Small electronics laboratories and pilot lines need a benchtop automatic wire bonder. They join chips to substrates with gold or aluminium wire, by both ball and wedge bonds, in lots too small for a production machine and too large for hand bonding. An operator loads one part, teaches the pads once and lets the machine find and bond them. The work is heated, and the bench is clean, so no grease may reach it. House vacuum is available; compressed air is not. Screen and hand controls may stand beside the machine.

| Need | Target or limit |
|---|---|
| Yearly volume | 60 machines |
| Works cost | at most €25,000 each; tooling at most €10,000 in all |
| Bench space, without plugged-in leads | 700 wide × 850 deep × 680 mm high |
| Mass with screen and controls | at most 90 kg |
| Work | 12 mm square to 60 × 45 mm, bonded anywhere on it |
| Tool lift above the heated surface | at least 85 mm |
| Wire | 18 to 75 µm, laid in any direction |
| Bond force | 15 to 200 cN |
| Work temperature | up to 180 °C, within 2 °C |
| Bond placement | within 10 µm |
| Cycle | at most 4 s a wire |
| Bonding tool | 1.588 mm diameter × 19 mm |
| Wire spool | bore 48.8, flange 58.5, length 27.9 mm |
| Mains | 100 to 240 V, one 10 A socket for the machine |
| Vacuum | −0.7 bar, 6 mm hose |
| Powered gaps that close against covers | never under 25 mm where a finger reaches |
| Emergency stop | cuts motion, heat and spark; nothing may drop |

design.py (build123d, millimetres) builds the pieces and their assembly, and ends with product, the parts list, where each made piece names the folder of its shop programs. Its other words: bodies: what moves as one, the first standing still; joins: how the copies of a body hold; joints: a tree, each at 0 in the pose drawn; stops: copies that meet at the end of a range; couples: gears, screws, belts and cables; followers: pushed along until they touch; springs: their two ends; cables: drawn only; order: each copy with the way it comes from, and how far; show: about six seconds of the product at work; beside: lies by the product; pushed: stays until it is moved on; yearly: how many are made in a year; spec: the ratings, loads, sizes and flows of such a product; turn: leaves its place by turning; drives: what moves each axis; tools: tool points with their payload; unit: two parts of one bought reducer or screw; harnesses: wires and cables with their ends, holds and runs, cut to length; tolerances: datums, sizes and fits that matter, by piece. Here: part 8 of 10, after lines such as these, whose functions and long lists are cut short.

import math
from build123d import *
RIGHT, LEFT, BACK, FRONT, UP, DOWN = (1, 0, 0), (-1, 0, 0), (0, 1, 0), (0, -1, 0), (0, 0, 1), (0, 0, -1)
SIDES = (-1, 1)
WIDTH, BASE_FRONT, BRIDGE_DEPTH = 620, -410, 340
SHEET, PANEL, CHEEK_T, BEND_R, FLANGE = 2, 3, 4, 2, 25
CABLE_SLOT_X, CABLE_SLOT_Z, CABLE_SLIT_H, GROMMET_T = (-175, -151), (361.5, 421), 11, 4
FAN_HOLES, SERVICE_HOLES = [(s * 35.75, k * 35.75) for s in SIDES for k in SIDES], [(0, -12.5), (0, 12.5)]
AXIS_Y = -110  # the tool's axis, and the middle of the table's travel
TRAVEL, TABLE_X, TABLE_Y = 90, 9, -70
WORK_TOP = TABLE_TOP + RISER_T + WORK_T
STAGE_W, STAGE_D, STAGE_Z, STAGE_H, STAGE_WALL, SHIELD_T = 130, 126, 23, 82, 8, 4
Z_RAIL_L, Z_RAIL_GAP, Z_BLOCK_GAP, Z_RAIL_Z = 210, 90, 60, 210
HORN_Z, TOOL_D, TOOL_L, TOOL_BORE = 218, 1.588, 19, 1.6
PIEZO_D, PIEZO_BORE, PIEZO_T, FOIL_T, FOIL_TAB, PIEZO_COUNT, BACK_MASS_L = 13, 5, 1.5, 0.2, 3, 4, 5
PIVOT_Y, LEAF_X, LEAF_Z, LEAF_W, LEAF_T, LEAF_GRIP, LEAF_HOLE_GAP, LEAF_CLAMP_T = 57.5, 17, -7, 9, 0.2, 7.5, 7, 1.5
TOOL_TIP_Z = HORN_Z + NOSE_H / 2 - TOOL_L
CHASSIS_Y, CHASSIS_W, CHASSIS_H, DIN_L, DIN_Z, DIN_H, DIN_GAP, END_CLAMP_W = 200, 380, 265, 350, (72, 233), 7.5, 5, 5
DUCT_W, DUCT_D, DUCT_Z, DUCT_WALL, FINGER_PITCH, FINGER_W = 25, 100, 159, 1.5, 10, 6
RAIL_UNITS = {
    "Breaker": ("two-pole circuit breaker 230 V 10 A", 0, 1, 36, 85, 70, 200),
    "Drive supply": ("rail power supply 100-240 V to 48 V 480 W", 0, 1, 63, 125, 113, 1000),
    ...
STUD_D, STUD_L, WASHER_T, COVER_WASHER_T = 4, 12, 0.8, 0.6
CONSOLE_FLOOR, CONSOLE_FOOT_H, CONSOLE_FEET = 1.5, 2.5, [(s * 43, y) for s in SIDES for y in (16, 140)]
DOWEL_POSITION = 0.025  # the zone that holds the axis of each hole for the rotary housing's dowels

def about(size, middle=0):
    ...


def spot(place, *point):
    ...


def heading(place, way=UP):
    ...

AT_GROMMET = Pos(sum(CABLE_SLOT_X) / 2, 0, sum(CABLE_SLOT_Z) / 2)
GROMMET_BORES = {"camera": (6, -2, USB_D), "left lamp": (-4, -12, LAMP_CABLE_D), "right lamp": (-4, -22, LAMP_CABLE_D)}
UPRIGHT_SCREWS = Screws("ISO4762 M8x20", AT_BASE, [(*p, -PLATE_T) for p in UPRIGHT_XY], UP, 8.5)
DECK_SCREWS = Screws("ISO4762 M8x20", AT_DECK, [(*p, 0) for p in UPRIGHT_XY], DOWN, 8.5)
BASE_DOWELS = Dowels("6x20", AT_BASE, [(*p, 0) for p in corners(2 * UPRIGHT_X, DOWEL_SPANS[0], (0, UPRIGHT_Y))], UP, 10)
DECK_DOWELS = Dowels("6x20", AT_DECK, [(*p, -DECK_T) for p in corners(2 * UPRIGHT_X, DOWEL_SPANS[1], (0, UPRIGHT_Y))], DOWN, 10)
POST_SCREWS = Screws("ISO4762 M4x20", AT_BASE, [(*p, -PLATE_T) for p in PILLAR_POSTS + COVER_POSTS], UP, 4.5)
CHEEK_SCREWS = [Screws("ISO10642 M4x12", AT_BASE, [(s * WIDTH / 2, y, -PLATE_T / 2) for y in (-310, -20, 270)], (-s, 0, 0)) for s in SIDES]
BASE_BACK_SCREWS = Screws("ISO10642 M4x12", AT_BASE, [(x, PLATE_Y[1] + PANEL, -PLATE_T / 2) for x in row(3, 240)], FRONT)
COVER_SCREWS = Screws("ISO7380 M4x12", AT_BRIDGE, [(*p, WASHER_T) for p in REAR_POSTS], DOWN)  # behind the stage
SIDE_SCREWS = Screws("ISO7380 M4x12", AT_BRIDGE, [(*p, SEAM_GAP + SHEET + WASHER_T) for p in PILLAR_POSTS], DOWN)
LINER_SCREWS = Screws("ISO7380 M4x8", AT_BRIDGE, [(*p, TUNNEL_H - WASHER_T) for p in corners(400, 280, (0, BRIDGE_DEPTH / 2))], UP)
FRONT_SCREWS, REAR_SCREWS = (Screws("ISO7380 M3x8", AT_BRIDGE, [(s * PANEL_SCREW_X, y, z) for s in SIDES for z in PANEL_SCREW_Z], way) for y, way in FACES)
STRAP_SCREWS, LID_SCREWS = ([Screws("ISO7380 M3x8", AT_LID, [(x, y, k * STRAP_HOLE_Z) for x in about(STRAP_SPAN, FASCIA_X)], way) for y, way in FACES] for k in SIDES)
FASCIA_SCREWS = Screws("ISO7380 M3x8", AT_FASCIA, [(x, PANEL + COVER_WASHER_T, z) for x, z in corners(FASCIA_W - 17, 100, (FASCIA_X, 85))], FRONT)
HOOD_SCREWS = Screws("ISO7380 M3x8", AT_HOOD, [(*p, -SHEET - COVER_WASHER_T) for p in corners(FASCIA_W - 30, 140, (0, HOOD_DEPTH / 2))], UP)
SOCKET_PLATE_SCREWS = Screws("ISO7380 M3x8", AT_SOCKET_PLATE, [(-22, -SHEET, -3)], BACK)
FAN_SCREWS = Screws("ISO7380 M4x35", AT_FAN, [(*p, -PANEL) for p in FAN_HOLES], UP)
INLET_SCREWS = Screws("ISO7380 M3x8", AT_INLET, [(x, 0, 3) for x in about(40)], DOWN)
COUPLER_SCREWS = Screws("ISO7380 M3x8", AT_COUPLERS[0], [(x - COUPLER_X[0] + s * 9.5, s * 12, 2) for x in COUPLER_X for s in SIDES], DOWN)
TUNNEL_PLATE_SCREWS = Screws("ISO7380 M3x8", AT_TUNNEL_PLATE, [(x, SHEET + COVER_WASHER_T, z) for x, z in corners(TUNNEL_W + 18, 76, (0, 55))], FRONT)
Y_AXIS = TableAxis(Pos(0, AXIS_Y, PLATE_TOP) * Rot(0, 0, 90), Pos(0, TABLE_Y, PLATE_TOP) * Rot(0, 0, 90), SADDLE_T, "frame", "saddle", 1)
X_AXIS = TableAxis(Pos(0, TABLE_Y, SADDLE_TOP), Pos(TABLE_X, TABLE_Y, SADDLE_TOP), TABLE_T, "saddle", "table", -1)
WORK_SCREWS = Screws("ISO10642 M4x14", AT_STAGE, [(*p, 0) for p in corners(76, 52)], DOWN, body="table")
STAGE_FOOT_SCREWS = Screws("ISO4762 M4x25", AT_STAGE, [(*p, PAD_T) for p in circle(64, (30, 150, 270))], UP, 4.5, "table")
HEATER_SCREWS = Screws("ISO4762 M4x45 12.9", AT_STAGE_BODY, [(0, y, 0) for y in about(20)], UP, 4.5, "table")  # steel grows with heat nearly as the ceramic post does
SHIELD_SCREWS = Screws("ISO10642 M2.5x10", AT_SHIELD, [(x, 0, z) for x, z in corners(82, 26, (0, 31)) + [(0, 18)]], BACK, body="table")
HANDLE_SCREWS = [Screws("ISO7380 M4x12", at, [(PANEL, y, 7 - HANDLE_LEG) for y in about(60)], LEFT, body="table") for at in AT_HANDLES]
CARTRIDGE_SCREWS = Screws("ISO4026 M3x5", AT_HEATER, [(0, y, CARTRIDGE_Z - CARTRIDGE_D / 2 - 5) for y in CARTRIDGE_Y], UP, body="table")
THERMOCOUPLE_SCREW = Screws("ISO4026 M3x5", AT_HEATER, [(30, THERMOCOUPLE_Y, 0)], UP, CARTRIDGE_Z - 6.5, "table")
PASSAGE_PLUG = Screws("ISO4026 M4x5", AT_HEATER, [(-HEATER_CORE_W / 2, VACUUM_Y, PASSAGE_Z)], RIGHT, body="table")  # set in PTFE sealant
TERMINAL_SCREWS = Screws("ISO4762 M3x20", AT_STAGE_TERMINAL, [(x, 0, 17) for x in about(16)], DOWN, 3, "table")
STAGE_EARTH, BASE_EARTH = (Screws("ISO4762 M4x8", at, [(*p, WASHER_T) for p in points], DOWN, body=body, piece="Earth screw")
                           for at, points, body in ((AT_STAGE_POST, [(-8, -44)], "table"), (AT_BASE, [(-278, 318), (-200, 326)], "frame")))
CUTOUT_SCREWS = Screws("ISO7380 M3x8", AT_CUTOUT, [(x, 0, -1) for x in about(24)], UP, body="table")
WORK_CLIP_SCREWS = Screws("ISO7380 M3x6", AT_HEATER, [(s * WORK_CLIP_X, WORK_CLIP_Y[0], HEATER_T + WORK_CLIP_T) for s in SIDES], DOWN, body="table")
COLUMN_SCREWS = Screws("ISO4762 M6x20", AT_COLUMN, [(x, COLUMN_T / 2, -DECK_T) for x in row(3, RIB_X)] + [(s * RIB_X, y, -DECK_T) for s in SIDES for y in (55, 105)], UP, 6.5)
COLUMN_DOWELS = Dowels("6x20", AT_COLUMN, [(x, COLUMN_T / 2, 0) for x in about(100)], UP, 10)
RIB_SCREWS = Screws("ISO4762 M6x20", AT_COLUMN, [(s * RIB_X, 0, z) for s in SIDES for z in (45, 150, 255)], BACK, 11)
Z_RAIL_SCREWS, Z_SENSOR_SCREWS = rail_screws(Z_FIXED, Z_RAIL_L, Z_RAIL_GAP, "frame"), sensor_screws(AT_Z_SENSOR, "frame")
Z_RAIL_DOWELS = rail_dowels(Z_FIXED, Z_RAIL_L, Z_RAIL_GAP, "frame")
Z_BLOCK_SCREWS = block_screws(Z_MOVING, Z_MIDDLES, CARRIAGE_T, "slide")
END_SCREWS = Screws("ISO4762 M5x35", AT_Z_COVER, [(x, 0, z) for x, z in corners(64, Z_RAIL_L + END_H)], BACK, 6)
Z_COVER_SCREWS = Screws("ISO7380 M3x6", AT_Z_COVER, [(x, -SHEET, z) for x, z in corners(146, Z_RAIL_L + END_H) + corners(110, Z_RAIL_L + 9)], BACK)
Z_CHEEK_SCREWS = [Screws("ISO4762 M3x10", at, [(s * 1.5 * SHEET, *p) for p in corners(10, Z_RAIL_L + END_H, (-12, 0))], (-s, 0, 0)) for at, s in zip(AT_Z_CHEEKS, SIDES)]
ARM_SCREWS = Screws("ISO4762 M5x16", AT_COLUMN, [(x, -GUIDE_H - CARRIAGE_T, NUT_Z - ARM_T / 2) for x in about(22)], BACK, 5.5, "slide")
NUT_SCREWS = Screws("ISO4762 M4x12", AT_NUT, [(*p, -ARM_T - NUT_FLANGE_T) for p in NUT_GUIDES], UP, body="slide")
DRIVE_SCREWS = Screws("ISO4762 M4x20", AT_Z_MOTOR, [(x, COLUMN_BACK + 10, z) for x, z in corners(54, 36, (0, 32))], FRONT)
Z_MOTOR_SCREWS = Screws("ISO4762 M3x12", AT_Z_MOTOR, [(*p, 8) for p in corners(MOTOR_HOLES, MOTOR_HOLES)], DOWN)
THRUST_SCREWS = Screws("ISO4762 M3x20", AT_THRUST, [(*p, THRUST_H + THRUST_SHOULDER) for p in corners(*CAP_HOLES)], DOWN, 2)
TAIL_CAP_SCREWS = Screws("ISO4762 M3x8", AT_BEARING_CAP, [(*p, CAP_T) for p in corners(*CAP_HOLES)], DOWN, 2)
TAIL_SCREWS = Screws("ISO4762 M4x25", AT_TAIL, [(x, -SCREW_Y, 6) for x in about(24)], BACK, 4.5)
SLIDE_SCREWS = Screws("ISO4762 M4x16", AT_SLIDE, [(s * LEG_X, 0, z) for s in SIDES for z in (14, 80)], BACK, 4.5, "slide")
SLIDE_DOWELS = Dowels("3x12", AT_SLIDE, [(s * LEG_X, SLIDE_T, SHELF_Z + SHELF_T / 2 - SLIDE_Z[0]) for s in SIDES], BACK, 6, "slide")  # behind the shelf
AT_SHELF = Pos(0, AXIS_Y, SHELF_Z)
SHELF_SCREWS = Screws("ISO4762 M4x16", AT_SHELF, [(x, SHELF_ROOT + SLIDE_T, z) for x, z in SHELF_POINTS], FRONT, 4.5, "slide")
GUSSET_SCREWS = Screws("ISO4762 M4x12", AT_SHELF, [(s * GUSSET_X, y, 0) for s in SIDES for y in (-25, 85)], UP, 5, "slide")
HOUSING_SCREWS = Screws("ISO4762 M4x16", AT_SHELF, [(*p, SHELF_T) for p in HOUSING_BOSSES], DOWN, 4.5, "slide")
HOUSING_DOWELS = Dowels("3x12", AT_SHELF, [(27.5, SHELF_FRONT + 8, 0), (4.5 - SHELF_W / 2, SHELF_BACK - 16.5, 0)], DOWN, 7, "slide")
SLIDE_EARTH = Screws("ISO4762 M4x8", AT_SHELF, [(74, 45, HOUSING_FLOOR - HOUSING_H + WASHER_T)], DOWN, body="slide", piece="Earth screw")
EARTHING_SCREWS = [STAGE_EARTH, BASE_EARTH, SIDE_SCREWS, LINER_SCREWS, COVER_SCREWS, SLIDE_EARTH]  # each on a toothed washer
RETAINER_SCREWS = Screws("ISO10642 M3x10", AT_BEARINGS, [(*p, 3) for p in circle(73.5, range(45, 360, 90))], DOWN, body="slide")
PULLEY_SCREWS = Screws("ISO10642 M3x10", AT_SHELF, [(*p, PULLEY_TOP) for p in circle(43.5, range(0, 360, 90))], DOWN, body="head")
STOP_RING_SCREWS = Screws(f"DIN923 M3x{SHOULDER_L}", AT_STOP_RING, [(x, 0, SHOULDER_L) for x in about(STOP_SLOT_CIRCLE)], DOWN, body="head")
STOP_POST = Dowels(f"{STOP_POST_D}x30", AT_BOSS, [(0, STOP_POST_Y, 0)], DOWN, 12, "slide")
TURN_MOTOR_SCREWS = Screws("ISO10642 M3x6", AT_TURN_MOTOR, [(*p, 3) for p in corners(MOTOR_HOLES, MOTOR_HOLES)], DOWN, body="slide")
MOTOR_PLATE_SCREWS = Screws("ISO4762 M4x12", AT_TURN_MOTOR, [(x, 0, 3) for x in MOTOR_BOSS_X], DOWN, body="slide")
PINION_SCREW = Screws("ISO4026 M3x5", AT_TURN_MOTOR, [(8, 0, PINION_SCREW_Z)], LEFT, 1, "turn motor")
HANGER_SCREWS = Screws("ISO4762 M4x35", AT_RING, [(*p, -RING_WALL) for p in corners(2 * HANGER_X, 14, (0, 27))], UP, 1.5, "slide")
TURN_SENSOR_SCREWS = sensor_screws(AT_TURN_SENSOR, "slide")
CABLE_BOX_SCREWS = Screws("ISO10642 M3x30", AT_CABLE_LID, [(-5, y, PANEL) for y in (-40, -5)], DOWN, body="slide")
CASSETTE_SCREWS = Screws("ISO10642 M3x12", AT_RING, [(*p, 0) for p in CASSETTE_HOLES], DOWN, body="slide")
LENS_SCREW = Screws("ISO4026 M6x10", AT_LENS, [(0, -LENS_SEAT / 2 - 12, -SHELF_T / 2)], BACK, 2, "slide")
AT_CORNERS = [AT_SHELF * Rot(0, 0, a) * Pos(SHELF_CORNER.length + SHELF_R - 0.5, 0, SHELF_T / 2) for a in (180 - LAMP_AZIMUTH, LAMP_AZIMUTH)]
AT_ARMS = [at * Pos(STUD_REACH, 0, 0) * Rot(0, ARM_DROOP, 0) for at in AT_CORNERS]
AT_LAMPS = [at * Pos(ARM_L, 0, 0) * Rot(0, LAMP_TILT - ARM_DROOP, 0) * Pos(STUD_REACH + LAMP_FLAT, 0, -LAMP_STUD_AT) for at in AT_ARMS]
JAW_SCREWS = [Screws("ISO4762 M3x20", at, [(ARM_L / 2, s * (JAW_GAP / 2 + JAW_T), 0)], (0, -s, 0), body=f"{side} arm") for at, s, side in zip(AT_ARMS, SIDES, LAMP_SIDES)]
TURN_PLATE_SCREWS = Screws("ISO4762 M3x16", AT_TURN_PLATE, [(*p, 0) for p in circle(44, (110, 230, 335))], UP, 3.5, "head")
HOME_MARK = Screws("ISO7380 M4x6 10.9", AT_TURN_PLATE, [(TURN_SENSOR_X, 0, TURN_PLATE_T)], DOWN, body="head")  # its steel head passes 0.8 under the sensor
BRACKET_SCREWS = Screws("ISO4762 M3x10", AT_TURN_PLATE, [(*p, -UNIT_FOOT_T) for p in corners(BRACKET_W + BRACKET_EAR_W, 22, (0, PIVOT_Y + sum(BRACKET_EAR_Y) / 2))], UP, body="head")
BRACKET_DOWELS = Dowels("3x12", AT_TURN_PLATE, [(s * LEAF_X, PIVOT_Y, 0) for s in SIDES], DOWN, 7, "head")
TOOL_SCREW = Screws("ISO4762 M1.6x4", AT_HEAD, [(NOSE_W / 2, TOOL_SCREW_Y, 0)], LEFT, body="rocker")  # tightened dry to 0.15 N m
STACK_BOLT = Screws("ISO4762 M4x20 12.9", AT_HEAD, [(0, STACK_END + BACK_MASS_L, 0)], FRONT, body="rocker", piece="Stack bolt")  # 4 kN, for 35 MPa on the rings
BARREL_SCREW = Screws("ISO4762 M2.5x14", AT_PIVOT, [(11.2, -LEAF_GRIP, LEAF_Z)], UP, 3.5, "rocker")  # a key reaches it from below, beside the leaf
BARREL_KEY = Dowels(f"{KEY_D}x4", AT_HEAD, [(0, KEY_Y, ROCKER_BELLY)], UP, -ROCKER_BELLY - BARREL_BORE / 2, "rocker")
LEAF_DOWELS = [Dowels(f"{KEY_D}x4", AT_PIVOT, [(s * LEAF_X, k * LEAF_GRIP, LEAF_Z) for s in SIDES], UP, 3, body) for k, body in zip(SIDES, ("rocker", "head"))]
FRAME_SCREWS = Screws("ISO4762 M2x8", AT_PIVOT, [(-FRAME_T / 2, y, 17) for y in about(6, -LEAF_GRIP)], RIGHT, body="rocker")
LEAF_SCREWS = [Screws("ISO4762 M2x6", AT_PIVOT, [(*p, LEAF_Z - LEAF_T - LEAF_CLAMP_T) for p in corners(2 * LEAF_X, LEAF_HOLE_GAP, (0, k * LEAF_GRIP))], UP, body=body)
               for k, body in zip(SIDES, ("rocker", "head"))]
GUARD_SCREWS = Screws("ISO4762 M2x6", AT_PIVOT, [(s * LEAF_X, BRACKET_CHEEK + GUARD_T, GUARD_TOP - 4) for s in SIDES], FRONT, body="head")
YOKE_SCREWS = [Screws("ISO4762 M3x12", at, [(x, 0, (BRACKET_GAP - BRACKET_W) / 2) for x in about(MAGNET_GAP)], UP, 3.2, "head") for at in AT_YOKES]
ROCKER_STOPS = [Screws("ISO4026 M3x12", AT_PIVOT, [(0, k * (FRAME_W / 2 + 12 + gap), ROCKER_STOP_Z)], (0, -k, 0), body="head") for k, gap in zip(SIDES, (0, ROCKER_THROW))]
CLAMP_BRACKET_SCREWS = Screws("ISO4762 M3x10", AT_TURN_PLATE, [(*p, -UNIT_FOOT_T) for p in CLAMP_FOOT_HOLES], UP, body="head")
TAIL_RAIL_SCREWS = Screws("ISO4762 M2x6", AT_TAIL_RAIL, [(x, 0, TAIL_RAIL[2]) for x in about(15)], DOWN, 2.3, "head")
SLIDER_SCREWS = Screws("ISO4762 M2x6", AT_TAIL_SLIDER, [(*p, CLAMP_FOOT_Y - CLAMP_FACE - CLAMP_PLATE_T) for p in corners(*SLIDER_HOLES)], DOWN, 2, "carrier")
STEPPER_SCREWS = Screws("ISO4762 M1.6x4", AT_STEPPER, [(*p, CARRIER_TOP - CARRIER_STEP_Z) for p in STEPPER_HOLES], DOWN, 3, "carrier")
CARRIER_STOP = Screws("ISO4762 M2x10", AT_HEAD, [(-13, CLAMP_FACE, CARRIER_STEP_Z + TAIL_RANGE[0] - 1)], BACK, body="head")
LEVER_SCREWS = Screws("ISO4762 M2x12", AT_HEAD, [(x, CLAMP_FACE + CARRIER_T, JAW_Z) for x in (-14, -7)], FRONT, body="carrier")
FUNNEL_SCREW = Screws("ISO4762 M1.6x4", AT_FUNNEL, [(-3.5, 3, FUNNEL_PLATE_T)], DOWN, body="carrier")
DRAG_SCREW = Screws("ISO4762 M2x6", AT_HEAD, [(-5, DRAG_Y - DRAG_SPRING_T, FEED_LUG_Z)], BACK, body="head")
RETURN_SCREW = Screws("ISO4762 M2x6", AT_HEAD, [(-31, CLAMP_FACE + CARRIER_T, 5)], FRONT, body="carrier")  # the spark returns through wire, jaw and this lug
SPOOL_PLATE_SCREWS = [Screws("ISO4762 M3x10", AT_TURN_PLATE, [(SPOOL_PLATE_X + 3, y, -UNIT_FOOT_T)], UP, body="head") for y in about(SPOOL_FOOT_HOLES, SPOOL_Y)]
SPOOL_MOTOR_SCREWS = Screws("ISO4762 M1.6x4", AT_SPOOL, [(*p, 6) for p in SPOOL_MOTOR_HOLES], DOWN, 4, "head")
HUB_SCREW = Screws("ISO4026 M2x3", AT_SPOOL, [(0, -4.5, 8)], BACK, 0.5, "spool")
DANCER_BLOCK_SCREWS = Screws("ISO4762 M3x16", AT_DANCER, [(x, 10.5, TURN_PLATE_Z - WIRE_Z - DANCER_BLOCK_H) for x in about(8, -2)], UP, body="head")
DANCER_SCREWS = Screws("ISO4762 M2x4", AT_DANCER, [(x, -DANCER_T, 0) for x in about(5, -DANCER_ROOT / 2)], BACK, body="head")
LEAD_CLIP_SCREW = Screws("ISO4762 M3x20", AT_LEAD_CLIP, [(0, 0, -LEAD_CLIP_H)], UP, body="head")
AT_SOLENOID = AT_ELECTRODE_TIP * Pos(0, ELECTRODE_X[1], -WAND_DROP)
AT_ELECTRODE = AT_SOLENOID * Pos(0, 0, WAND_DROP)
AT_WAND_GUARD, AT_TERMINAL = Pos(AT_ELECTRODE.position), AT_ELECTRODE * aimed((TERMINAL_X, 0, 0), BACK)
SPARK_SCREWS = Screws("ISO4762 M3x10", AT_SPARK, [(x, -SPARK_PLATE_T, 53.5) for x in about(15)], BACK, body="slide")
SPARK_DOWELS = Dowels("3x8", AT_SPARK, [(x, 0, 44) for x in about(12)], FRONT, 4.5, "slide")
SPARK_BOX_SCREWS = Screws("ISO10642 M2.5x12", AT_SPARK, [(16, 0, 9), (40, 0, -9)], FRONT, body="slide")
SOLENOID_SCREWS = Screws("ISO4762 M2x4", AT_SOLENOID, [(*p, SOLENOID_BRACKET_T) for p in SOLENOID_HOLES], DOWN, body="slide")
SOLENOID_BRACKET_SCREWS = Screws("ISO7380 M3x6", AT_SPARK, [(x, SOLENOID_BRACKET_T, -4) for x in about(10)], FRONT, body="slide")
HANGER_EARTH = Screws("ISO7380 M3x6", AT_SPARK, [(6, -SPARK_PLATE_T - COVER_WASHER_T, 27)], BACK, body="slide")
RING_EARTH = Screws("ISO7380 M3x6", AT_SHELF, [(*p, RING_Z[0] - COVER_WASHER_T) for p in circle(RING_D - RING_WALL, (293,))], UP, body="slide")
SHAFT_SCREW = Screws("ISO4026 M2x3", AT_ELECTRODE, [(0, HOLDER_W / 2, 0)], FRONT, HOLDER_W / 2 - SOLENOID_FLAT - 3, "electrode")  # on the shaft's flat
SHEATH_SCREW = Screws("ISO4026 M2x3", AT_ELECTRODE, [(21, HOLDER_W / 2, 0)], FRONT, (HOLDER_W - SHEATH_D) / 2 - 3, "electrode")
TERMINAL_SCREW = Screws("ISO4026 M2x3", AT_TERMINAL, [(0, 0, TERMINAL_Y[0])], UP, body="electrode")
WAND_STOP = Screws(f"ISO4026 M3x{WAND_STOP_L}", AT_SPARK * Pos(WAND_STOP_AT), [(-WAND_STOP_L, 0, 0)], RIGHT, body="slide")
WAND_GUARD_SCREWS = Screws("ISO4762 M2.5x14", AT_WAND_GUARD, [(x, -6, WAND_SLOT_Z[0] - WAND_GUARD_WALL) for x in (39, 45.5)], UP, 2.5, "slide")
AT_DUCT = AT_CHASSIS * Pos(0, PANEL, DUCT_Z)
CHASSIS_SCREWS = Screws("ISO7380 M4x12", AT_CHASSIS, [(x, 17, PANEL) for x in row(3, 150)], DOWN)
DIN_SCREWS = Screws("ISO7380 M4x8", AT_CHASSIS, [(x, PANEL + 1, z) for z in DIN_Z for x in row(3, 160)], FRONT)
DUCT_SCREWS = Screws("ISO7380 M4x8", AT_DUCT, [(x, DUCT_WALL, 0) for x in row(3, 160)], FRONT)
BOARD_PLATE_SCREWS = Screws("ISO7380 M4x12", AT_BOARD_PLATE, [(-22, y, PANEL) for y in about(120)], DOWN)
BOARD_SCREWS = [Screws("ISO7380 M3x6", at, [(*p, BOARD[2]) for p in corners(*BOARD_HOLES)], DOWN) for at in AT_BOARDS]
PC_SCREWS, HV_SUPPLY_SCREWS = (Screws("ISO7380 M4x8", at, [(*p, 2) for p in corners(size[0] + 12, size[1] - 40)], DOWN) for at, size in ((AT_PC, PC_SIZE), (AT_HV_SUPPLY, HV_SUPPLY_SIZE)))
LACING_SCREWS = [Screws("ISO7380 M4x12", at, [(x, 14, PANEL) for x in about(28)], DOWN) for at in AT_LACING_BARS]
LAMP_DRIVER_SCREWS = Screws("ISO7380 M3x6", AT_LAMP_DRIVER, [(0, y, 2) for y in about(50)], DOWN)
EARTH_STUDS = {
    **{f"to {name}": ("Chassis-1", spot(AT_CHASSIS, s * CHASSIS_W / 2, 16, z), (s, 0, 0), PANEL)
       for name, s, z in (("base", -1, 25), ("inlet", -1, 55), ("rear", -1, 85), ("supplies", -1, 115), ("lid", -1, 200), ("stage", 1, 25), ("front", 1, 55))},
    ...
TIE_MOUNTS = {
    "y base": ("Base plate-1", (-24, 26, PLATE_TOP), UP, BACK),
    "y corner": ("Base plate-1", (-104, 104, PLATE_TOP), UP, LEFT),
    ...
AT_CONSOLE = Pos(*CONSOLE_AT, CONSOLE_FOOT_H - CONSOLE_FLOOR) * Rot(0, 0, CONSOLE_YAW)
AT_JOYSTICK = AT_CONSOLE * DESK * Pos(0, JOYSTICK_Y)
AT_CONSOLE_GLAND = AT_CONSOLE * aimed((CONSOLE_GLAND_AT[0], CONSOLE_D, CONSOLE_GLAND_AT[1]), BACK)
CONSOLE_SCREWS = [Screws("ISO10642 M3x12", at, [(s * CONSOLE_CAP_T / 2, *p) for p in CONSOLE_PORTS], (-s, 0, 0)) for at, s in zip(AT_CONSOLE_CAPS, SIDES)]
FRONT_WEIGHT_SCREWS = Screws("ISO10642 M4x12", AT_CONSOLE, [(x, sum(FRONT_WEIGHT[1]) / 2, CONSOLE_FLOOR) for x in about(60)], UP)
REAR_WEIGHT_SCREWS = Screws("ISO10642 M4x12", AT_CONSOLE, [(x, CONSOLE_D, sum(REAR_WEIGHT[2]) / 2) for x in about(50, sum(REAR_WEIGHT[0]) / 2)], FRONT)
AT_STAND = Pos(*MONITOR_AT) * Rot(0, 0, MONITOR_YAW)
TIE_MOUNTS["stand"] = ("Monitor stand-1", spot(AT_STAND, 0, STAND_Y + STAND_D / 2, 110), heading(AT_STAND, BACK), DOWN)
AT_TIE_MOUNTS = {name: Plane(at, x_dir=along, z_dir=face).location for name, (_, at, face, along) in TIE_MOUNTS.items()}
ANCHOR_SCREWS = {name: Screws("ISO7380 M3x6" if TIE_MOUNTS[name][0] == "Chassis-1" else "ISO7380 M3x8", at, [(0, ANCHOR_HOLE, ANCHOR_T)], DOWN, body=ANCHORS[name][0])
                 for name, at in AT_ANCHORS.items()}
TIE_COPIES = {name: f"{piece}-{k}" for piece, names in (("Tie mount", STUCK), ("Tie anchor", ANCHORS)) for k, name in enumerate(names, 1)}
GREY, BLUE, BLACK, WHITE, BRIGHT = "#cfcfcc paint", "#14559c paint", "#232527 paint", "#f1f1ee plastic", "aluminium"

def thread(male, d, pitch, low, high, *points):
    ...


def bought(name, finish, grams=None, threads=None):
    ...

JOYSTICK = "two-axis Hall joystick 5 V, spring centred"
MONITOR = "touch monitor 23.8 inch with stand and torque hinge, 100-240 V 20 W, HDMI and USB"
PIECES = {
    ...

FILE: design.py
    "Stage socket": bought("circular panel socket, 6 poles and earth, 10 A, with two type K contacts", "black plastic", 12, thread(True, 20, 1, 0, -16) + thread(True, 18, 1, 2, 11)),
    "Stage socket nut": bought("panel nut M20 x 1", "black plastic", 1, thread(False, 20, 1, 0, 4)),
    "Stage plug": bought("circular plug, 6 poles and earth, 10 A, with two type K contacts", "black plastic", 28, thread(False, 18, 1, 0, 10)),
    "Service socket": bought("D-sub 9 socket", "black plastic", 7, thread(False, 3, 0.5, -SHEET, -9, *SERVICE_HOLES)),
    "Jack post": bought("D-sub jack post, 4-40 UNC inside, stud M3 x 6", "nickel", 0.8, thread(True, 3, 0.5, 0, -6)),
    "Fan": bought("fan 80 x 25, 24 V 2 W", "black plastic", 80),
    "Fan nut": bought("self-locking nut DIN 985, M4", "stainless steel", 1, thread(False, 4, 0.7, 0, 5)),
    "Mains inlet": bought("IEC C14 inlet with filter, switch and two 10 A fuses, 250 V", "black plastic", 90),
    "Coupler": bought("USB panel coupler, A outside and B inside, D size", "black plastic", 18),
    "Video coupler": bought("HDMI panel coupler, D size", "black plastic", 18),
    "DIN rail": bought(f"top-hat rail 35 x 7.5 x {DIN_L}", "zinc steel", 120),
    "End clamp": bought("end clamp for top-hat rail", "#9a9da0 plastic", 6),
    "Rail bus": bought("clip-in bus strip for top-hat rail, CAN and 24 V", "#3f7a4a plastic", 45),
    "Duct": bought(f"slotted PVC wiring duct {DUCT_W} x {DUCT_D}", "#7f8487 plastic", 120),
    "Duct cover": bought(f"PVC duct cover {DUCT_W}", "#7f8487 plastic", 22),
    "Edge guard": bought("self-adhesive edge protection strip for 3 mm", "black rubber", 2),
    "Chassis nut": bought("CLINCH M4", "zinc steel"),
    "Earth stud": bought(f"STUD M{STUD_D}x{STUD_L}", "zinc steel"),
    "Earth washer": bought("toothed lock washer DIN 6798 A, 4.3 x 8", "zinc steel", 0.2),
    "Cover washer": bought("toothed lock washer DIN 6798 A, 3.2 x 6", "zinc steel", 0.1),
    "Earth nut": bought("ISO4032 M4", "zinc steel"),
    "Computer": bought("fanless box computer 24 V 45 W", "dark grey paint", 1400),
    "Spark supply": bought("flame-off high-voltage module 24 V to 2.5 kV 30 mA, for an earthed return", BRIGHT, 700),
    "Lamp driver": bought("two-channel dimmable LED driver 24 V 6 W", "black plastic", 45),
    "Joystick base": bought(JOYSTICK, "#303030 plastic", 30, thread(True, 28, 1, 0, -20)),
    "Joystick lever": bought(JOYSTICK, "black plastic", 5),
    "Joystick nut": bought("panel nut M28 x 1", "black plastic", 2, thread(False, 28, 1, 0, 4)),
    "Console button": bought("snap-in push button 10 mm with leads, 24 V", "#303030 plastic", 2),
    "Console foot": {**bought(f"self-adhesive rubber foot 12 x {CONSOLE_FOOT_H}", "black rubber", 0.3), "material": "rubber PU"},
    "Monitor": bought(MONITOR, "#141516 plastic", 2500),
    "Monitor screen": bought(MONITOR, "#e6edf6 paint", 600),
    "Monitor stand": bought(MONITOR, "#1e2123 plastic", 900),
    "Monitor foot": bought(MONITOR, "#6a6a6c plastic", 1400),
}
PIECES["Leaf"]["flexible"] = PIECES["Drag spring"]["flexible"] = PIECES["Dancer"]["flexible"] = PIECES["Work clip"]["flexible"] = True


def copies(*items):
    """Names of copies, from "Rail-1..4, Saddle-1" and from sets of screws."""
    names = []
    for item in items:
        for text in item.split(", ") if isinstance(item, str) else item.copies:
            piece, _, span = text.rpartition("-")
            first, _, last = span.partition("..")
            names += [f"{piece}-{k}" for k in range(int(first), int(last) + 1)] if last else [text]
    return names


def mounts_on(*hosts, face=None):
    return ", ".join(TIE_COPIES[name] for name, mount in TIE_MOUNTS.items() if mount[0] in hosts and face in (None, mount[2]))


def washers_under(screws):
    first = len(EARTH_STUDS) + sum(len(s.places) for s in EARTHING_SCREWS[:EARTHING_SCREWS.index(screws)])
    return f"Earth washer-{first + 1}..{first + len(screws.places)}"


MOVING = {
    "frame": "Base plate-1",
    "saddle": "Saddle-1, Table block-1..4, Magnet track-1, Scale-1, Table rail-3..4, Motor coil-2, Read head-2, Home sensor-2, Stop block-3..4, Buffer-3..4, " + mounts_on("Stop block-3", "Saddle-1"),
    "table": "Table plate-1, Table block-5..8, Magnet track-2, Scale-2, Riser-1, Work plate-1, Stage pad-1, Stage foot-1, Stage insulator-1, Stage neck-1, Stage body-1, "
             "Stage shield-1, Stage handle-1..2, Stage post-1, Heater plate-1, Cartridge-1..2, Thermocouple-1, Cutout-1, Stage pin-1..2, Vacuum pipe-1, Pipe fitting-1, Vacuum nipple-1, "
             "Stage terminal-1, Stage magnet-1..3, Gland-1, Substrate-1, Work clip-1..2, Handle pad-1..2, " + washers_under(STAGE_EARTH),
    "slide": "Carriage-1, Z block-1..4, Nut arm-1, Ball nut-1, Nut guide-1..2, Lift sensor-1, Probe nut-3, Slide plate-1, Shelf-1, Gusset-1..2, Rotary housing-1, Turn bearing outer-1..2, Outer spacer-1, "
             "Bearing retainer-1, Stop sleeve-1, Belt-1, Motor plate-1, Turn motor case-1, Ring hanger-1..2, Guard ring-1, Cassette-1, Turn sensor-1, Cable box-1, Cable box lid-1, Cable bush-1, Lens-1, Camera-1, "
             "Camera plug-1, Cable clip-1..2, Ball stud-1..2, Spark hanger-1, Lead bush-1, Spark box-1, Solenoid bracket-1, Solenoid-1, Spark socket-1, Spark plug-1, Wand guard-1, Lock nut-3, "
             f"Cover washer-9..10, {washers_under(SLIDE_EARTH)}, " + mounts_on("Slide plate-1", "Rotary housing-1", "Nut arm-1"),
    "z screw": "Ball screw-1, Thrust bearing inner-1..2, Thrust spacer-1, Thrust nut-1, Tail bearing inner-1, Coupling-1, Z motor shaft-1",
    "head": "Rotary shaft-1, Turn bearing inner-1..2, Inner spacer-1, Head pulley-1, Turning plate-1, Head bracket-1, Leaf-1..2, Leaf clamp-3..4, Yoke-1..2, "
            "Force magnet-1..4, Touchdown probe-1, Slack probe-1, Probe nut-1..2, Lock nut-1..2, Clamp bracket-1, Tail rail-1, Tail nut-1, Stack guard-1, Feed tube-1, Dancer block-1, Dancer-1, Dancer shoe-1, "
            "Drag glass-1, Drag pad-1, Drag spring-1, Spool plate-1, Spool motor-1, Clip post-1, Lead clip-1, Lead hook-1, Cassette hub-1, " + mounts_on("Clamp bracket-1"),
    "turn motor": "Turn motor shaft-1, Motor pulley-1",
    "stop ring": "Stop ring-1",
    "rocker": "Rocker-1, Leaf clamp-1..2, Horn-1, Piezo ring-1..4, Electrode foil-1..4, Back mass-1, Stack sleeve-1, Lead sleeve-1, Capillary-1, Coil frame-1, Force coil-1, Probe target-1",
    "carrier": "Clamp carrier-1, Tail slider-1, Tail motor-1, Fixed lever-1, Jewel-1, Clamp pin-1, Clamp spring-1, Clamp pot-1, Clamp magnet-1, Funnel plate-1, Wire funnel-1, "
               + mounts_on("Clamp carrier-1"),
    "tail screw": "Tail screw-1",
    "clamp": "Moving lever-1, Jewel-2, Clamp coil-1",
    "spool": "Spool shaft-1, Spool hub-1, Spool-1, Spool disc-1, Spool screw-1",
    "electrode": "Solenoid shaft-1, Electrode holder-1, Electrode terminal-1, Lead seal-1, Electrode sheath-1, Electrode-1",
    "left arm": "Arm jaw-1..2, Wing nut-1",
    "right arm": "Arm jaw-3..4, Wing nut-2",
    "left lamp": "Ball stud-3, Lamp body-1, Lamp LED-1, Lamp boot-1",
    "right lamp": "Ball stud-4, Lamp body-2, Lamp LED-2, Lamp boot-2",
    "stop button": "Stop button-1",
    "dimmer": "Dimmer knob-1",
    "joystick": "Joystick lever-1",
    "monitor": "Monitor-1, Monitor screen-1",
}


def joined(these, to, how):
    return [[name, to, how] for name in copies(these)]


def housing_dowel_holes(z):
    """The close places of the holes that lie at that height of the rotary housing's dowels."""
    return {"features": [{"at": spot(AT_SHELF.inverse() * place, 0, 0, z), "size": "H7", "position": DOWEL_POSITION} for place in HOUSING_DOWELS.places]}


def joint(name, kind, on, moves, at, axis, span=None, **more):
    return {"name": name, "type": kind, "on": on, "moves": moves, "at": at, "axis": axis, **({"range": span} if span else {}), **more}


def drive(name, by, rated, peak, speed, brake=False):
    return {"joint": name, "by": copies(by), "rated": rated, "peak": peak, "speed": speed, "brake": brake}


def put(names, way=None, travel=40, **more):
    return {"put": copies(names), **({"from": way, "travel": travel} if way else {}), **more}


def screwed(*sets):
    return [put(s, heading(s.places[0]), s.length + s.sunk + 1) for s in sets]


def pressed(*sets):
    return [put(s, heading(s.places[0]), s.length) for s in sets]


def anchored(host):
    return screwed(*[screws for name, screws in ANCHOR_SCREWS.items() if TIE_MOUNTS[name][0] == host])


def group(name, *steps):
    return {"group": name, "steps": list(steps)}


def earth_steps(copy):
    """Each stud is pressed in from the far face; the ring terminal goes between washer and nut, which are drawn touching"""
    return [put(f"Earth {part}-{k}", tuple(s * Vector(face)), 15) for k, (host, _, face, _) in enumerate(EARTH_STUDS.values(), 1) if host == copy
            for part, s in (("stud", -1), ("washer", 1), ("nut", 1))]


def table_steps(axis, n, plate):
    """Stage n of the table; the magnet track lies on a shim until its plate is screwed down."""
    stops = [step for k, at in enumerate(axis.buffers, 2 * n - 1)
             for step in (group(f"stop {k}", put(f"Stop block-{k}"), put(f"Buffer-{k}", heading(at))), put(f"@stop {k}", UP))]
    return [
        *pressed(axis.rail_dowels, axis.reader_dowels), put(f"Table rail-{2 * n - 1}..{2 * n}", UP), *screwed(axis.rail_screws),
        *[put(f"Table block-{4 * n - 2 + s}..{4 * n - 1 + s}", path=[heading(axis.fixed, (s * 140, 0, 0)), (0, 0, 160)]) for s in SIDES],
        put(f"Motor coil-{n}, Magnet track-{n}, Read head-{n}, Home sensor-{n}", UP), *screwed(axis.coil_screws, axis.reader_screws, axis.sensor_screws),
        group(plate, put(f"{plate}-1"), *pressed(axis.scale_dowels, axis.block_dowels), put(f"Scale-{n}", DOWN)), put(f"@{plate}", UP), *screwed(*axis.above),
        *stops, *screwed(axis.stop_screws),
    ]


def lamp_steps(n, s):
    corner, arm, lamp = AT_CORNERS[n - 1], AT_ARMS[n - 1], AT_LAMPS[n - 1]
    return [
        put(f"Ball stud-{n}", heading(corner, RIGHT), 10),
        put(f"Arm jaw-{2 * n - 1}", heading(arm, FRONT), 10),
        group(f"lamp {n}", put(f"Lamp body-{n}"), put(f"Lamp LED-{n}", heading(lamp, DOWN)), put(f"Lamp boot-{n}", heading(lamp)), put(f"Ball stud-{n + 2}", heading(lamp, LEFT))),
        put(f"@lamp {n}", heading(arm, BACK), 10),
        put(f"Arm jaw-{2 * n}", heading(arm, BACK), 10), *screwed(JAW_SCREWS[n - 1]), put(f"Wing nut-{n}", heading(arm, (0, -s, 0)), 10),
    ]


ORDER = [
    put("Base plate-1"), put("Foot-1..4", DOWN), put(BASE_DOWELS, UP), put("Upright-1..2", UP), *screwed(UPRIGHT_SCREWS),
    put(mounts_on("Base plate-1"), UP), *anchored("Base plate-1"), put(mounts_on("Upright-1"), LEFT), put(mounts_on("Upright-2"), RIGHT),
    put(washers_under(BASE_EARTH), UP), *screwed(BASE_EARTH),
    *table_steps(Y_AXIS, 1, "Saddle"), put(mounts_on("Saddle-1"), UP), *table_steps(X_AXIS, 2, "Table plate"), put(mounts_on("Stop block-3"), LEFT, 15), *anchored("Stop block-3"),
    put("Cover post-1..10, Pillar post-1..4", UP), *screwed(POST_SCREWS),
    group("base back", put("Base back-1"), *earth_steps("Base back-1")), put("@base back", BACK), *screwed(BASE_BACK_SCREWS), *pressed(DECK_DOWELS),

    group("nut arm", put("Nut arm-1"), put("Lift sensor-1", UP), put("Probe nut-3", UP), put(mounts_on("Nut arm-1"), LEFT), *anchored("Nut arm-1")),
    group("ball screw", put("Ball screw-1, Ball nut-1"), put("@nut arm", UP, 130), put("Nut guide-1..2", UP), *screwed(NUT_SCREWS),
          put("Tail block-1", UP), put("Tail bearing inner-1, Tail bearing outer-1", UP), put("Bearing cap-1", UP), *screwed(TAIL_CAP_SCREWS)),  # the bearing is pressed on against the screw's bare lower end
    group("z drive", put("Drive bracket-1"), put("Thrust bearing inner-2, Thrust bearing outer-2", DOWN, 30), put("Thrust bearing inner-1, Thrust bearing outer-1", DOWN, 30),
          put("Thrust plate-1", BACK), *screwed(THRUST_SCREWS), put("@ball screw", UP, 60), put("Thrust spacer-1", DOWN, 60), put("Thrust nut-1", DOWN, 60),
          put("Coupling-1", DOWN, 50), put("Z motor case-1, Z motor shaft-1", DOWN), *screwed(Z_MOTOR_SCREWS)),
    group("lower end", put("End block-1"), put("Buffer-5", UP)), group("upper end", put("End block-2"), put("Buffer-6", DOWN)),
    group("column", put("Column-1"), *pressed(COLUMN_DOWELS, Z_RAIL_DOWELS), put("Column rib-1..2", BACK), *screwed(RIB_SCREWS), put("@z drive", BACK, 150), *screwed(DRIVE_SCREWS, TAIL_SCREWS),
          put("Z rail-1..2, Home sensor-3", FRONT), *screwed(Z_RAIL_SCREWS, Z_SENSOR_SCREWS), put("Z block-1..4", UP, Z_RAIL_L),
          group("carriage", put("Carriage-1"), *pressed(SLIDE_DOWELS)), put("@carriage", FRONT), *screwed(Z_BLOCK_SCREWS, ARM_SCREWS),
          put("@lower end", FRONT), put("@upper end", FRONT), *screwed(END_SCREWS), put("Z cover-1", FRONT), *screwed(Z_COVER_SCREWS),
          put("Z cheek-1", LEFT), put("Z cheek-2", RIGHT), put("Z cap-1..2", FRONT, 60), *screwed(*Z_CHEEK_SCREWS), put("Glide strip-1..2", FRONT),
          *[put(mounts_on("Column-1", "Column rib-1", "Column rib-2", face=way), way, 15) for way in (LEFT, RIGHT, BACK)], *anchored("Column-1")),
    group("liner", put("Tunnel liner-1"), put("Stage socket-1", LEFT), put("Stage socket nut-1", RIGHT), put("Service socket-1", RIGHT), put("Jack post-1..2", LEFT)),
    group("deck", put("Deck-1"), put("@column", UP), *screwed(COLUMN_SCREWS), put("@liner", DOWN), put(washers_under(LINER_SCREWS), DOWN), *screwed(LINER_SCREWS)),
    put("@deck", UP, 130), *screwed(DECK_SCREWS), put("Lacing bar-1..2", UP), *screwed(*LACING_SCREWS),
    put(mounts_on("Lacing bar-1"), LEFT), put(mounts_on("Lacing bar-2"), BACK),

    *[step for n, s in enumerate(SIDES) for step in (
        group(f"side {n + 1}", put(f"Side panel-{n + 1}"), *[put(", ".join(f"Clinch nut-{8 * n + k}" for k in range(first, 9, 2)), way, 10) for first, way in ((1, BACK), (2, FRONT))]),
        put(f"@side {n + 1}", (s, 0, 0)))],
    put(washers_under(SIDE_SCREWS), UP), *screwed(SIDE_SCREWS),
    group("chassis", put("Chassis-1"), put("Chassis nut-1..9, Edge guard-1, " + mounts_on("Chassis-1", face=FRONT), FRONT), *[put(mounts_on("Chassis-1", face=way), way) for way in (LEFT, RIGHT)],
          *anchored("Chassis-1"), *earth_steps("Chassis-1")),
    put("@chassis", UP), *screwed(CHASSIS_SCREWS), put("DIN rail-1..2, Duct-1", BACK), *screwed(DIN_SCREWS, DUCT_SCREWS), put("Rail bus-1", BACK), put(mounts_on("Deck-1"), UP),
    put(", ".join(f"{name}-1..{unit[2]}" for name, unit in RAIL_UNITS.items()), BACK), put("End clamp-1..4", BACK),
    put("Computer-1, Spark supply-1", UP), *screwed(PC_SCREWS, HV_SUPPLY_SCREWS), put(mounts_on("Spark supply-1"), UP),
    group("boards", put("Board plate-1"), put("Standoff-1..8", RIGHT), put("Ultrasonic board-1, Head board-1", LEFT), put("Lamp driver-1", RIGHT), *screwed(*BOARD_SCREWS, LAMP_DRIVER_SCREWS)),
    put("@boards", UP, 260), *screwed(BOARD_PLATE_SCREWS),
    group("front", put("Front panel-1"), *earth_steps("Front panel-1"), put("Fascia-1, Socket plate-1", FRONT), put("Strap-1..2, Cable grommet-1, Cover washer-1..4", BACK),
          *screwed(FASCIA_SCREWS, SOCKET_PLATE_SCREWS, STRAP_SCREWS[0]), put("Stop switch-1, Stop button-1, Dimmer-1, Dimmer knob-1, HV socket-1", FRONT, 50), put("Stop nut-1, Thin nut-1..2", BACK, 50)),
    put("@front", FRONT, 60), *screwed(FRONT_SCREWS),
    group("shelf", put("Shelf-1"), put("Gusset-1..2", UP), *screwed(GUSSET_SCREWS), put("Slide plate-1", BACK), *screwed(SHELF_SCREWS), put(mounts_on("Slide plate-1"), FRONT),
          *anchored("Slide plate-1")),
    put("@shelf", FRONT, 60), *screwed(SLIDE_SCREWS),

    group("transducer", put("Horn-1"), *[put(f"{name}-{k + 1}", BACK) for k in range(PIEZO_COUNT) for name in ("Piezo ring", "Electrode foil")],
          put("Stack sleeve-1", BACK), put("Back mass-1", BACK), *screwed(STACK_BOLT)),
    group("rocker", put("Rocker-1"), *pressed(BARREL_KEY, LEAF_DOWELS[0]), put("Lead sleeve-1", FRONT), put("@transducer", BACK, 80), *screwed(BARREL_SCREW),
          put("Coil frame-1", LEFT), *screwed(FRAME_SCREWS), put("Force coil-1", LEFT),
          put("Probe target-1", FRONT), put("Leaf-1..2", DOWN), put("Leaf clamp-1..2", DOWN), *screwed(LEAF_SCREWS[0])),
    group("left yoke", put("Yoke-1"), put("Force magnet-1..2", RIGHT)), group("right yoke", put("Yoke-2"), put("Force magnet-3..4", LEFT)),
    group("bracket", put("Head bracket-1"), *pressed(BRACKET_DOWELS, LEAF_DOWELS[1]), put("@left yoke", BACK, 50), put("@right yoke", BACK, 50), *screwed(*YOKE_SCREWS), put("@rocker", DOWN, 80),
          put("Leaf clamp-3..4", DOWN), *screwed(LEAF_SCREWS[1], *ROCKER_STOPS), put("Touchdown probe-1", FRONT), put("Probe nut-1, Lock nut-1", FRONT), put("Lock nut-2", BACK),
          put("Stack guard-1", BACK), *screwed(GUARD_SCREWS)),
    group("lever", put("Moving lever-1"), put("Jewel-2, Clamp coil-1", BACK)),
    group("jaws", put("Fixed lever-1"), put("Jewel-1", path=[[0, -2, 0], [0, 0, 20]]), put("Clamp spring-1", FRONT), put("@lever", path=[[-3, 0, 0], [0, -20, 0]]), put("Clamp pin-1", UP),
          put("Funnel plate-1", UP), *screwed(FUNNEL_SCREW), put("Wire funnel-1", UP)),
    group("carrier", put("Clamp carrier-1"), put("Clamp pot-1", FRONT), put("Clamp magnet-1", FRONT), put("@jaws", FRONT), *screwed(LEVER_SCREWS, RETURN_SCREW),
          put("Tail motor-1, Tail screw-1", DOWN), *screwed(STEPPER_SCREWS), put("Tail slider-1", FRONT), *screwed(SLIDER_SCREWS), put(mounts_on("Clamp carrier-1"), BACK)),
    group("clamp", put("Clamp bracket-1"), put("Tail nut-1", DOWN), put("Tail rail-1", BACK), *screwed(TAIL_RAIL_SCREWS), put("@carrier", DOWN, 50), *screwed(CARRIER_STOP),
          put(mounts_on("Clamp bracket-1"), FRONT), put("Feed tube-1", UP), put("Drag glass-1", FRONT),
          group("drag", put("Drag spring-1"), put("Drag pad-1", BACK)), put("@drag", FRONT), *screwed(DRAG_SCREW)),
    group("spool drive", put("Spool plate-1"), put("Spool motor-1, Spool shaft-1", LEFT), *screwed(SPOOL_MOTOR_SCREWS), put("Spool hub-1", RIGHT), *screwed(HUB_SCREW)),
    group("dancer", put("Dancer block-1"), put("Dancer-1", FRONT), *screwed(DANCER_SCREWS), put("Dancer shoe-1", BACK), put("Slack probe-1", BACK), put("Probe nut-2", BACK)),
    group("head", put("Turning plate-1"), put("@bracket", DOWN), *screwed(BRACKET_SCREWS, HOME_MARK), put("@spool drive", RIGHT, 90), *screwed(*SPOOL_PLATE_SCREWS),
          put("@clamp", FRONT, 120), *screwed(CLAMP_BRACKET_SCREWS), put("Clip post-1, Lead hook-1", DOWN),
          put("Lead clip-1", DOWN), *screwed(LEAD_CLIP_SCREW), put("@dancer", DOWN), *screwed(DANCER_BLOCK_SCREWS)),
    group("turn drive", put("Motor plate-1"), put("Turn motor case-1, Turn motor shaft-1", DOWN), *screwed(TURN_MOTOR_SCREWS), put("Motor pulley-1", UP), *screwed(PINION_SCREW)),
    group("rotary unit", put("Rotary housing-1"), *pressed(STOP_POST, HOUSING_DOWELS), put("Stop sleeve-1", UP), put(mounts_on("Rotary housing-1"), UP, 50),
          put(washers_under(SLIDE_EARTH), UP, 50), put(SLIDE_EARTH, UP, 50),
          put("Turn bearing inner-1, Turn bearing outer-1", UP, 50), put("Inner spacer-1, Outer spacer-1", UP, 50),
          put("Turn bearing inner-2, Turn bearing outer-2", UP), put("Bearing retainer-1", UP), *screwed(RETAINER_SCREWS), put("Rotary shaft-1", DOWN, 50),
          put("Head pulley-1", UP), *screwed(PULLEY_SCREWS), put("@turn drive", UP, 50), *screwed(MOTOR_PLATE_SCREWS), put("Belt-1", in_place="wound"),  # an endless belt, laid on with the motor slid in
          put("Stop ring-1", UP), put(STOP_RING_SCREWS, UP), put("Ring hanger-1..2", DOWN), put("Turn sensor-1", FRONT), *screwed(TURN_SENSOR_SCREWS),
          group("ring", put("Guard ring-1"), put("Cassette-1, Cassette hub-1", DOWN), *screwed(CASSETTE_SCREWS),
                put("Cable box-1", UP), group("box lid", put("Cable box lid-1"), put("Cable bush-1", DOWN)), put("@box lid", UP), *screwed(CABLE_BOX_SCREWS)), put("@ring", DOWN), *screwed(HANGER_SCREWS),
          put("@head", DOWN), put(TURN_PLATE_SCREWS, DOWN, 110)),
    put("@rotary unit", path=[[0, 0, -6], [0, -220, 0]]), *screwed(HOUSING_SCREWS),
    put("Capillary-1", DOWN, 10), *screwed(TOOL_SCREW), put("Spool-1", RIGHT, 70), put("Spool disc-1", RIGHT), put("Spool screw-1", RIGHT),
    group("solenoid", put("Solenoid bracket-1"), put("Solenoid-1, Solenoid shaft-1", heading(AT_SOLENOID, DOWN), 15), *screwed(SOLENOID_SCREWS)),
    group("wand", put("Electrode sheath-1"), put("Electrode-1", RIGHT, 120)),

    group("holder", put("Electrode holder-1"), put("Electrode terminal-1", heading(AT_TERMINAL)), put("Lead seal-1", heading(AT_TERMINAL)), put("@wand", RIGHT), *screwed(SHEATH_SCREW), put(TERMINAL_SCREW, heading(AT_TERMINAL, DOWN), 8)),
    group("spark unit", put("Spark box-1"), put("Spark socket-1", RIGHT), put("Lead bush-1", DOWN), put("@solenoid", BACK), put("Spark hanger-1", UP), *pressed(SPARK_DOWELS),
          put("Cover washer-9", FRONT), *screwed(SOLENOID_BRACKET_SCREWS, SPARK_BOX_SCREWS, HANGER_EARTH),
          put("@holder", heading(AT_ELECTRODE)), *screwed(SHAFT_SCREW, WAND_STOP), put("Lock nut-3", LEFT), put("Wand guard-1", FRONT), *screwed(WAND_GUARD_SCREWS)),
    put("@spark unit", FRONT, 110), put("Cover washer-10", DOWN), *screwed(SPARK_SCREWS, RING_EARTH), put("Spark plug-1", RIGHT), put("HV plug-1", FRONT),
    put("Lens-1", UP), put(LENS_SCREW, FRONT, 60), put("Camera-1", UP), put("Camera plug-1, Cable clip-1..2", UP), *lamp_steps(1, -1), *lamp_steps(2, 1),

    put("Duct cover-1", BACK),
    group("rear", put("Rear panel-1"), *earth_steps("Rear panel-1"),
          put("Fan-1, Strap-3..4", FRONT), put("Mains inlet-1, Coupler-1..2, Video coupler-1", BACK, 55), *screwed(FAN_SCREWS, STRAP_SCREWS[1], INLET_SCREWS, COUPLER_SCREWS), put("Fan nut-1..4", FRONT)),
    put("@rear", BACK, 60), *screwed(REAR_SCREWS),
    group("hood", put("Hood-1"), put("Clinch nut-17..20", UP, 10), put("Hood front-1", FRONT), put("Hood back-1", BACK)),
    group("lid", put("Lid-1"), put("Lid left front-1, Lid right front-1", FRONT), put("Lid back-1", BACK), *earth_steps("Lid back-1"), put("@hood", UP),
          put("Cover washer-5..8", DOWN), *screwed(HOOD_SCREWS)),
    put("@lid", UP, 150), *screwed(*LID_SCREWS),
    group("base cover", put("Base cover-1"), put("Left cheek-1", LEFT), put("Right cheek-1", RIGHT)),
    put("@base cover", FRONT, BRIDGE_DEPTH - BASE_FRONT), put("Cheek shim-1..6", DOWN, 15), *screwed(*CHEEK_SCREWS), put(washers_under(COVER_SCREWS), UP), *screwed(COVER_SCREWS),
    put("Tunnel plate-1", BACK), put("Cover washer-11..14", BACK), *screwed(TUNNEL_PLATE_SCREWS),
    put("Riser-1", UP), put("Work plate-1", FRONT, 400), *screwed(WORK_SCREWS),

    group("heater", put("Heater plate-1"), put("Stage pin-1..2", UP), put("Cartridge-1..2, Thermocouple-1", RIGHT, 100), put("Cutout-1, Pipe fitting-1", DOWN), put("Vacuum pipe-1", DOWN),
          *screwed(CARTRIDGE_SCREWS, THERMOCOUPLE_SCREW, CUTOUT_SCREWS, PASSAGE_PLUG)),
    group("stage", put("Stage body-1"), put("Stage post-1, Stage terminal-1", UP, 60), *screwed(TERMINAL_SCREWS), put("Gland-1", BACK),
          put(washers_under(STAGE_EARTH), UP, 60), put(STAGE_EARTH, UP, 60), put("@heater", UP, 60), *screwed(HEATER_SCREWS),
          put("Vacuum nipple-1", LEFT),
          put("Stage shield-1", FRONT), *[put(f"{name}-{k}", way) for name in ("Handle pad", "Stage handle") for k, way in ((1, LEFT), (2, RIGHT))], *screwed(SHIELD_SCREWS, *HANDLE_SCREWS),
          put("Stage neck-1", DOWN), put("Stage insulator-1", DOWN), put("Stage foot-1", DOWN), *screwed(STAGE_FOOT_SCREWS), put("Stage pad-1, Stage magnet-1..3", DOWN),
          put("Substrate-1", UP), put("Work clip-1..2", UP), *screwed(WORK_CLIP_SCREWS)),
    put("@stage", FRONT, 260), put("Stage plug-1", LEFT),
    group("console", put("Console body-1"), put("Joystick base-1, Joystick lever-1", heading(AT_JOYSTICK)),
          put("Joystick nut-1", path=[heading(AT_JOYSTICK, (0, 0, -18)), heading(AT_CONSOLE, (80, 0, 0))]), put("Console button-1..6", heading(AT_JOYSTICK)),
          put("Front weight-1, Rear weight-1", heading(AT_CONSOLE, RIGHT), 110), *screwed(FRONT_WEIGHT_SCREWS, REAR_WEIGHT_SCREWS), put("Console foot-1..4", DOWN),
          put("Gland-2", heading(AT_CONSOLE_GLAND)), put("Console left cap-1", heading(AT_CONSOLE, LEFT)), put("Console board-1", heading(AT_CONSOLE, RIGHT), 110),
          put("Console right cap-1", heading(AT_CONSOLE, RIGHT)), *screwed(*CONSOLE_SCREWS)),
    put("@console", UP), put("Monitor-1, Monitor screen-1, Monitor stand-1, Monitor foot-1", UP), put(mounts_on("Monitor stand-1"), heading(AT_STAND, BACK)),
]

X_RANGE, Y_RANGE = about(TRAVEL, -TABLE_X), about(TRAVEL, AXIS_Y - TABLE_Y)
LAMP_RANGE = {"tilt": (-12, 12), "lean": (-12, 12), "turn": (-45, 16)}  # turn is the swing between the jaws, from the lead's reach to the guard ring; a stud can also spin further
TOUCHDOWN, OVERTRAVEL = WORK_TOP + STAGE_H + 1 - TOOL_TIP_Z, 0.1
SKID = OVERTRAVEL * (HORN_Z + LEAF_Z - TOOL_TIP_Z) / PIVOT_Y  # the tip moves forward as the rocker tips, and the table follows it


def cable_end(on, by, at, point, out, **more):
    return {"on": on, "by": by, "at": spot(at, *point), "out": heading(at, out), **more}


def on_board(name, ref, **more):
    return {"board": f"{name} board-1", "ref": ref, **more}


def hold(by, at, point, along):
    return {"by": by, "at": spot(at, *point), "along": heading(at, along)}


def grommet_hold(name):
    x, z, _ = GROMMET_BORES[name]
    return hold("Cable grommet-1", AT_GROMMET, (x, GROMMET_T / 2, z), BACK)


def ties(*names, d):
    """Holds on the tie mounts, for a bundle of that size."""
    return {name: {"tie": TIE_COPIES[name], "at": spot(AT_TIE_MOUNTS[name], 0, 0, 4 + d / 2), "along": TIE_MOUNTS[name][3]} for name in names}


def fork(at, along):
    return {"at": at, "along": along}


END_LENGTHS = {"ferrule": 5, "ring M3": 11, "ring M4": 11, "spade 6.3": 12, "USB-A": 24, "USB-B": 24, "HDMI": 30, "C13": 44, "RJ45": 22}
DUCT_MIDDLE, DUCT_MOUTH = AT_DUCT.position.Z, AT_DUCT.position.Y + DUCT_D


def rounded_way(points, radius):
    """The cut length of a way whose corners are rounded, and the points of its bends."""
    points, led = [Vector(p) for p in points], []
    length = sum((b - a).length for a, b in zip(points, points[1:]))
    for a, corner, b in zip(points, points[1:], points[2:]):
        come, go = (corner - a).normalized(), (b - corner).normalized()
        half = math.radians(come.get_angle(go)) / 2
        if half > 0.01:
            r = min(radius, *[(corner - p).length * (0.9 if p in (points[0], points[-1]) else 0.49) / math.tan(half) for p in (a, b)])
            led += [corner - come * r * math.tan(half), corner + (go - come).normalized() * r * (1 / math.cos(half) - 1), corner + go * r * math.tan(half)]
            length -= 2 * r * (math.tan(half) - half)
    return [math.ceil(length), *[tuple(round(v, 1) for v in p) for p in led]]


def lies_in_duct(points):
    """Whether most of a way does."""
    points = [Vector(p) for p in points]
    steps = [a + (b - a) * k / n for a, b in zip(points, points[1:]) for n in [math.ceil((b - a).length)] for k in range(n)]
    return sum(abs(p.X) < DIN_L / 2 and 0 < DUCT_MOUTH - p.Y < DUCT_D and abs(p.Z - DUCT_MIDDLE) < DUCT_W / 2 for p in steps) > 0.55 * len(steps)


def harness(name, after, ends, holds, runs, radius=8, **conductors):
    """A stretch of a run that has no length is led round the corners given, and cut to suit."""
    places = {key: Vector(node["at"]) + Vector(node.get("out", UP)) * END_LENGTHS.get(node.get("by"), 0) for key, node in (ends | holds).items() if "at" in node}
    laid = []
    for run in runs:
        run = run if isinstance(run, dict) else {"via": run}
        via, stops = run["via"][:1], [k for k, step in enumerate(run["via"]) if isinstance(step, str)]
        for first, *way, last in (run["via"][a:b + 1] for a, b in zip(stops, stops[1:])):
            if not way or isinstance(way[0], tuple):
                length, *led = rounded_way([places[first], *way, places[last]], radius)
                way = [length, *(way if "dressed" in run else led)]
            via += [*way, last]
        ducted = "dressed" in run and lies_in_duct(places.get(step, step) for step in run["via"] if step in places or isinstance(step, tuple))
        laid.append(run | {"via": via} | ({"in": "Duct-1"} if ducted else {}))
    return {"name": name, "after": after, "ends": ends, "holds": holds, "runs": laid, **conductors}


def dressed(*via):
    return {"via": list(via), "dressed": True}
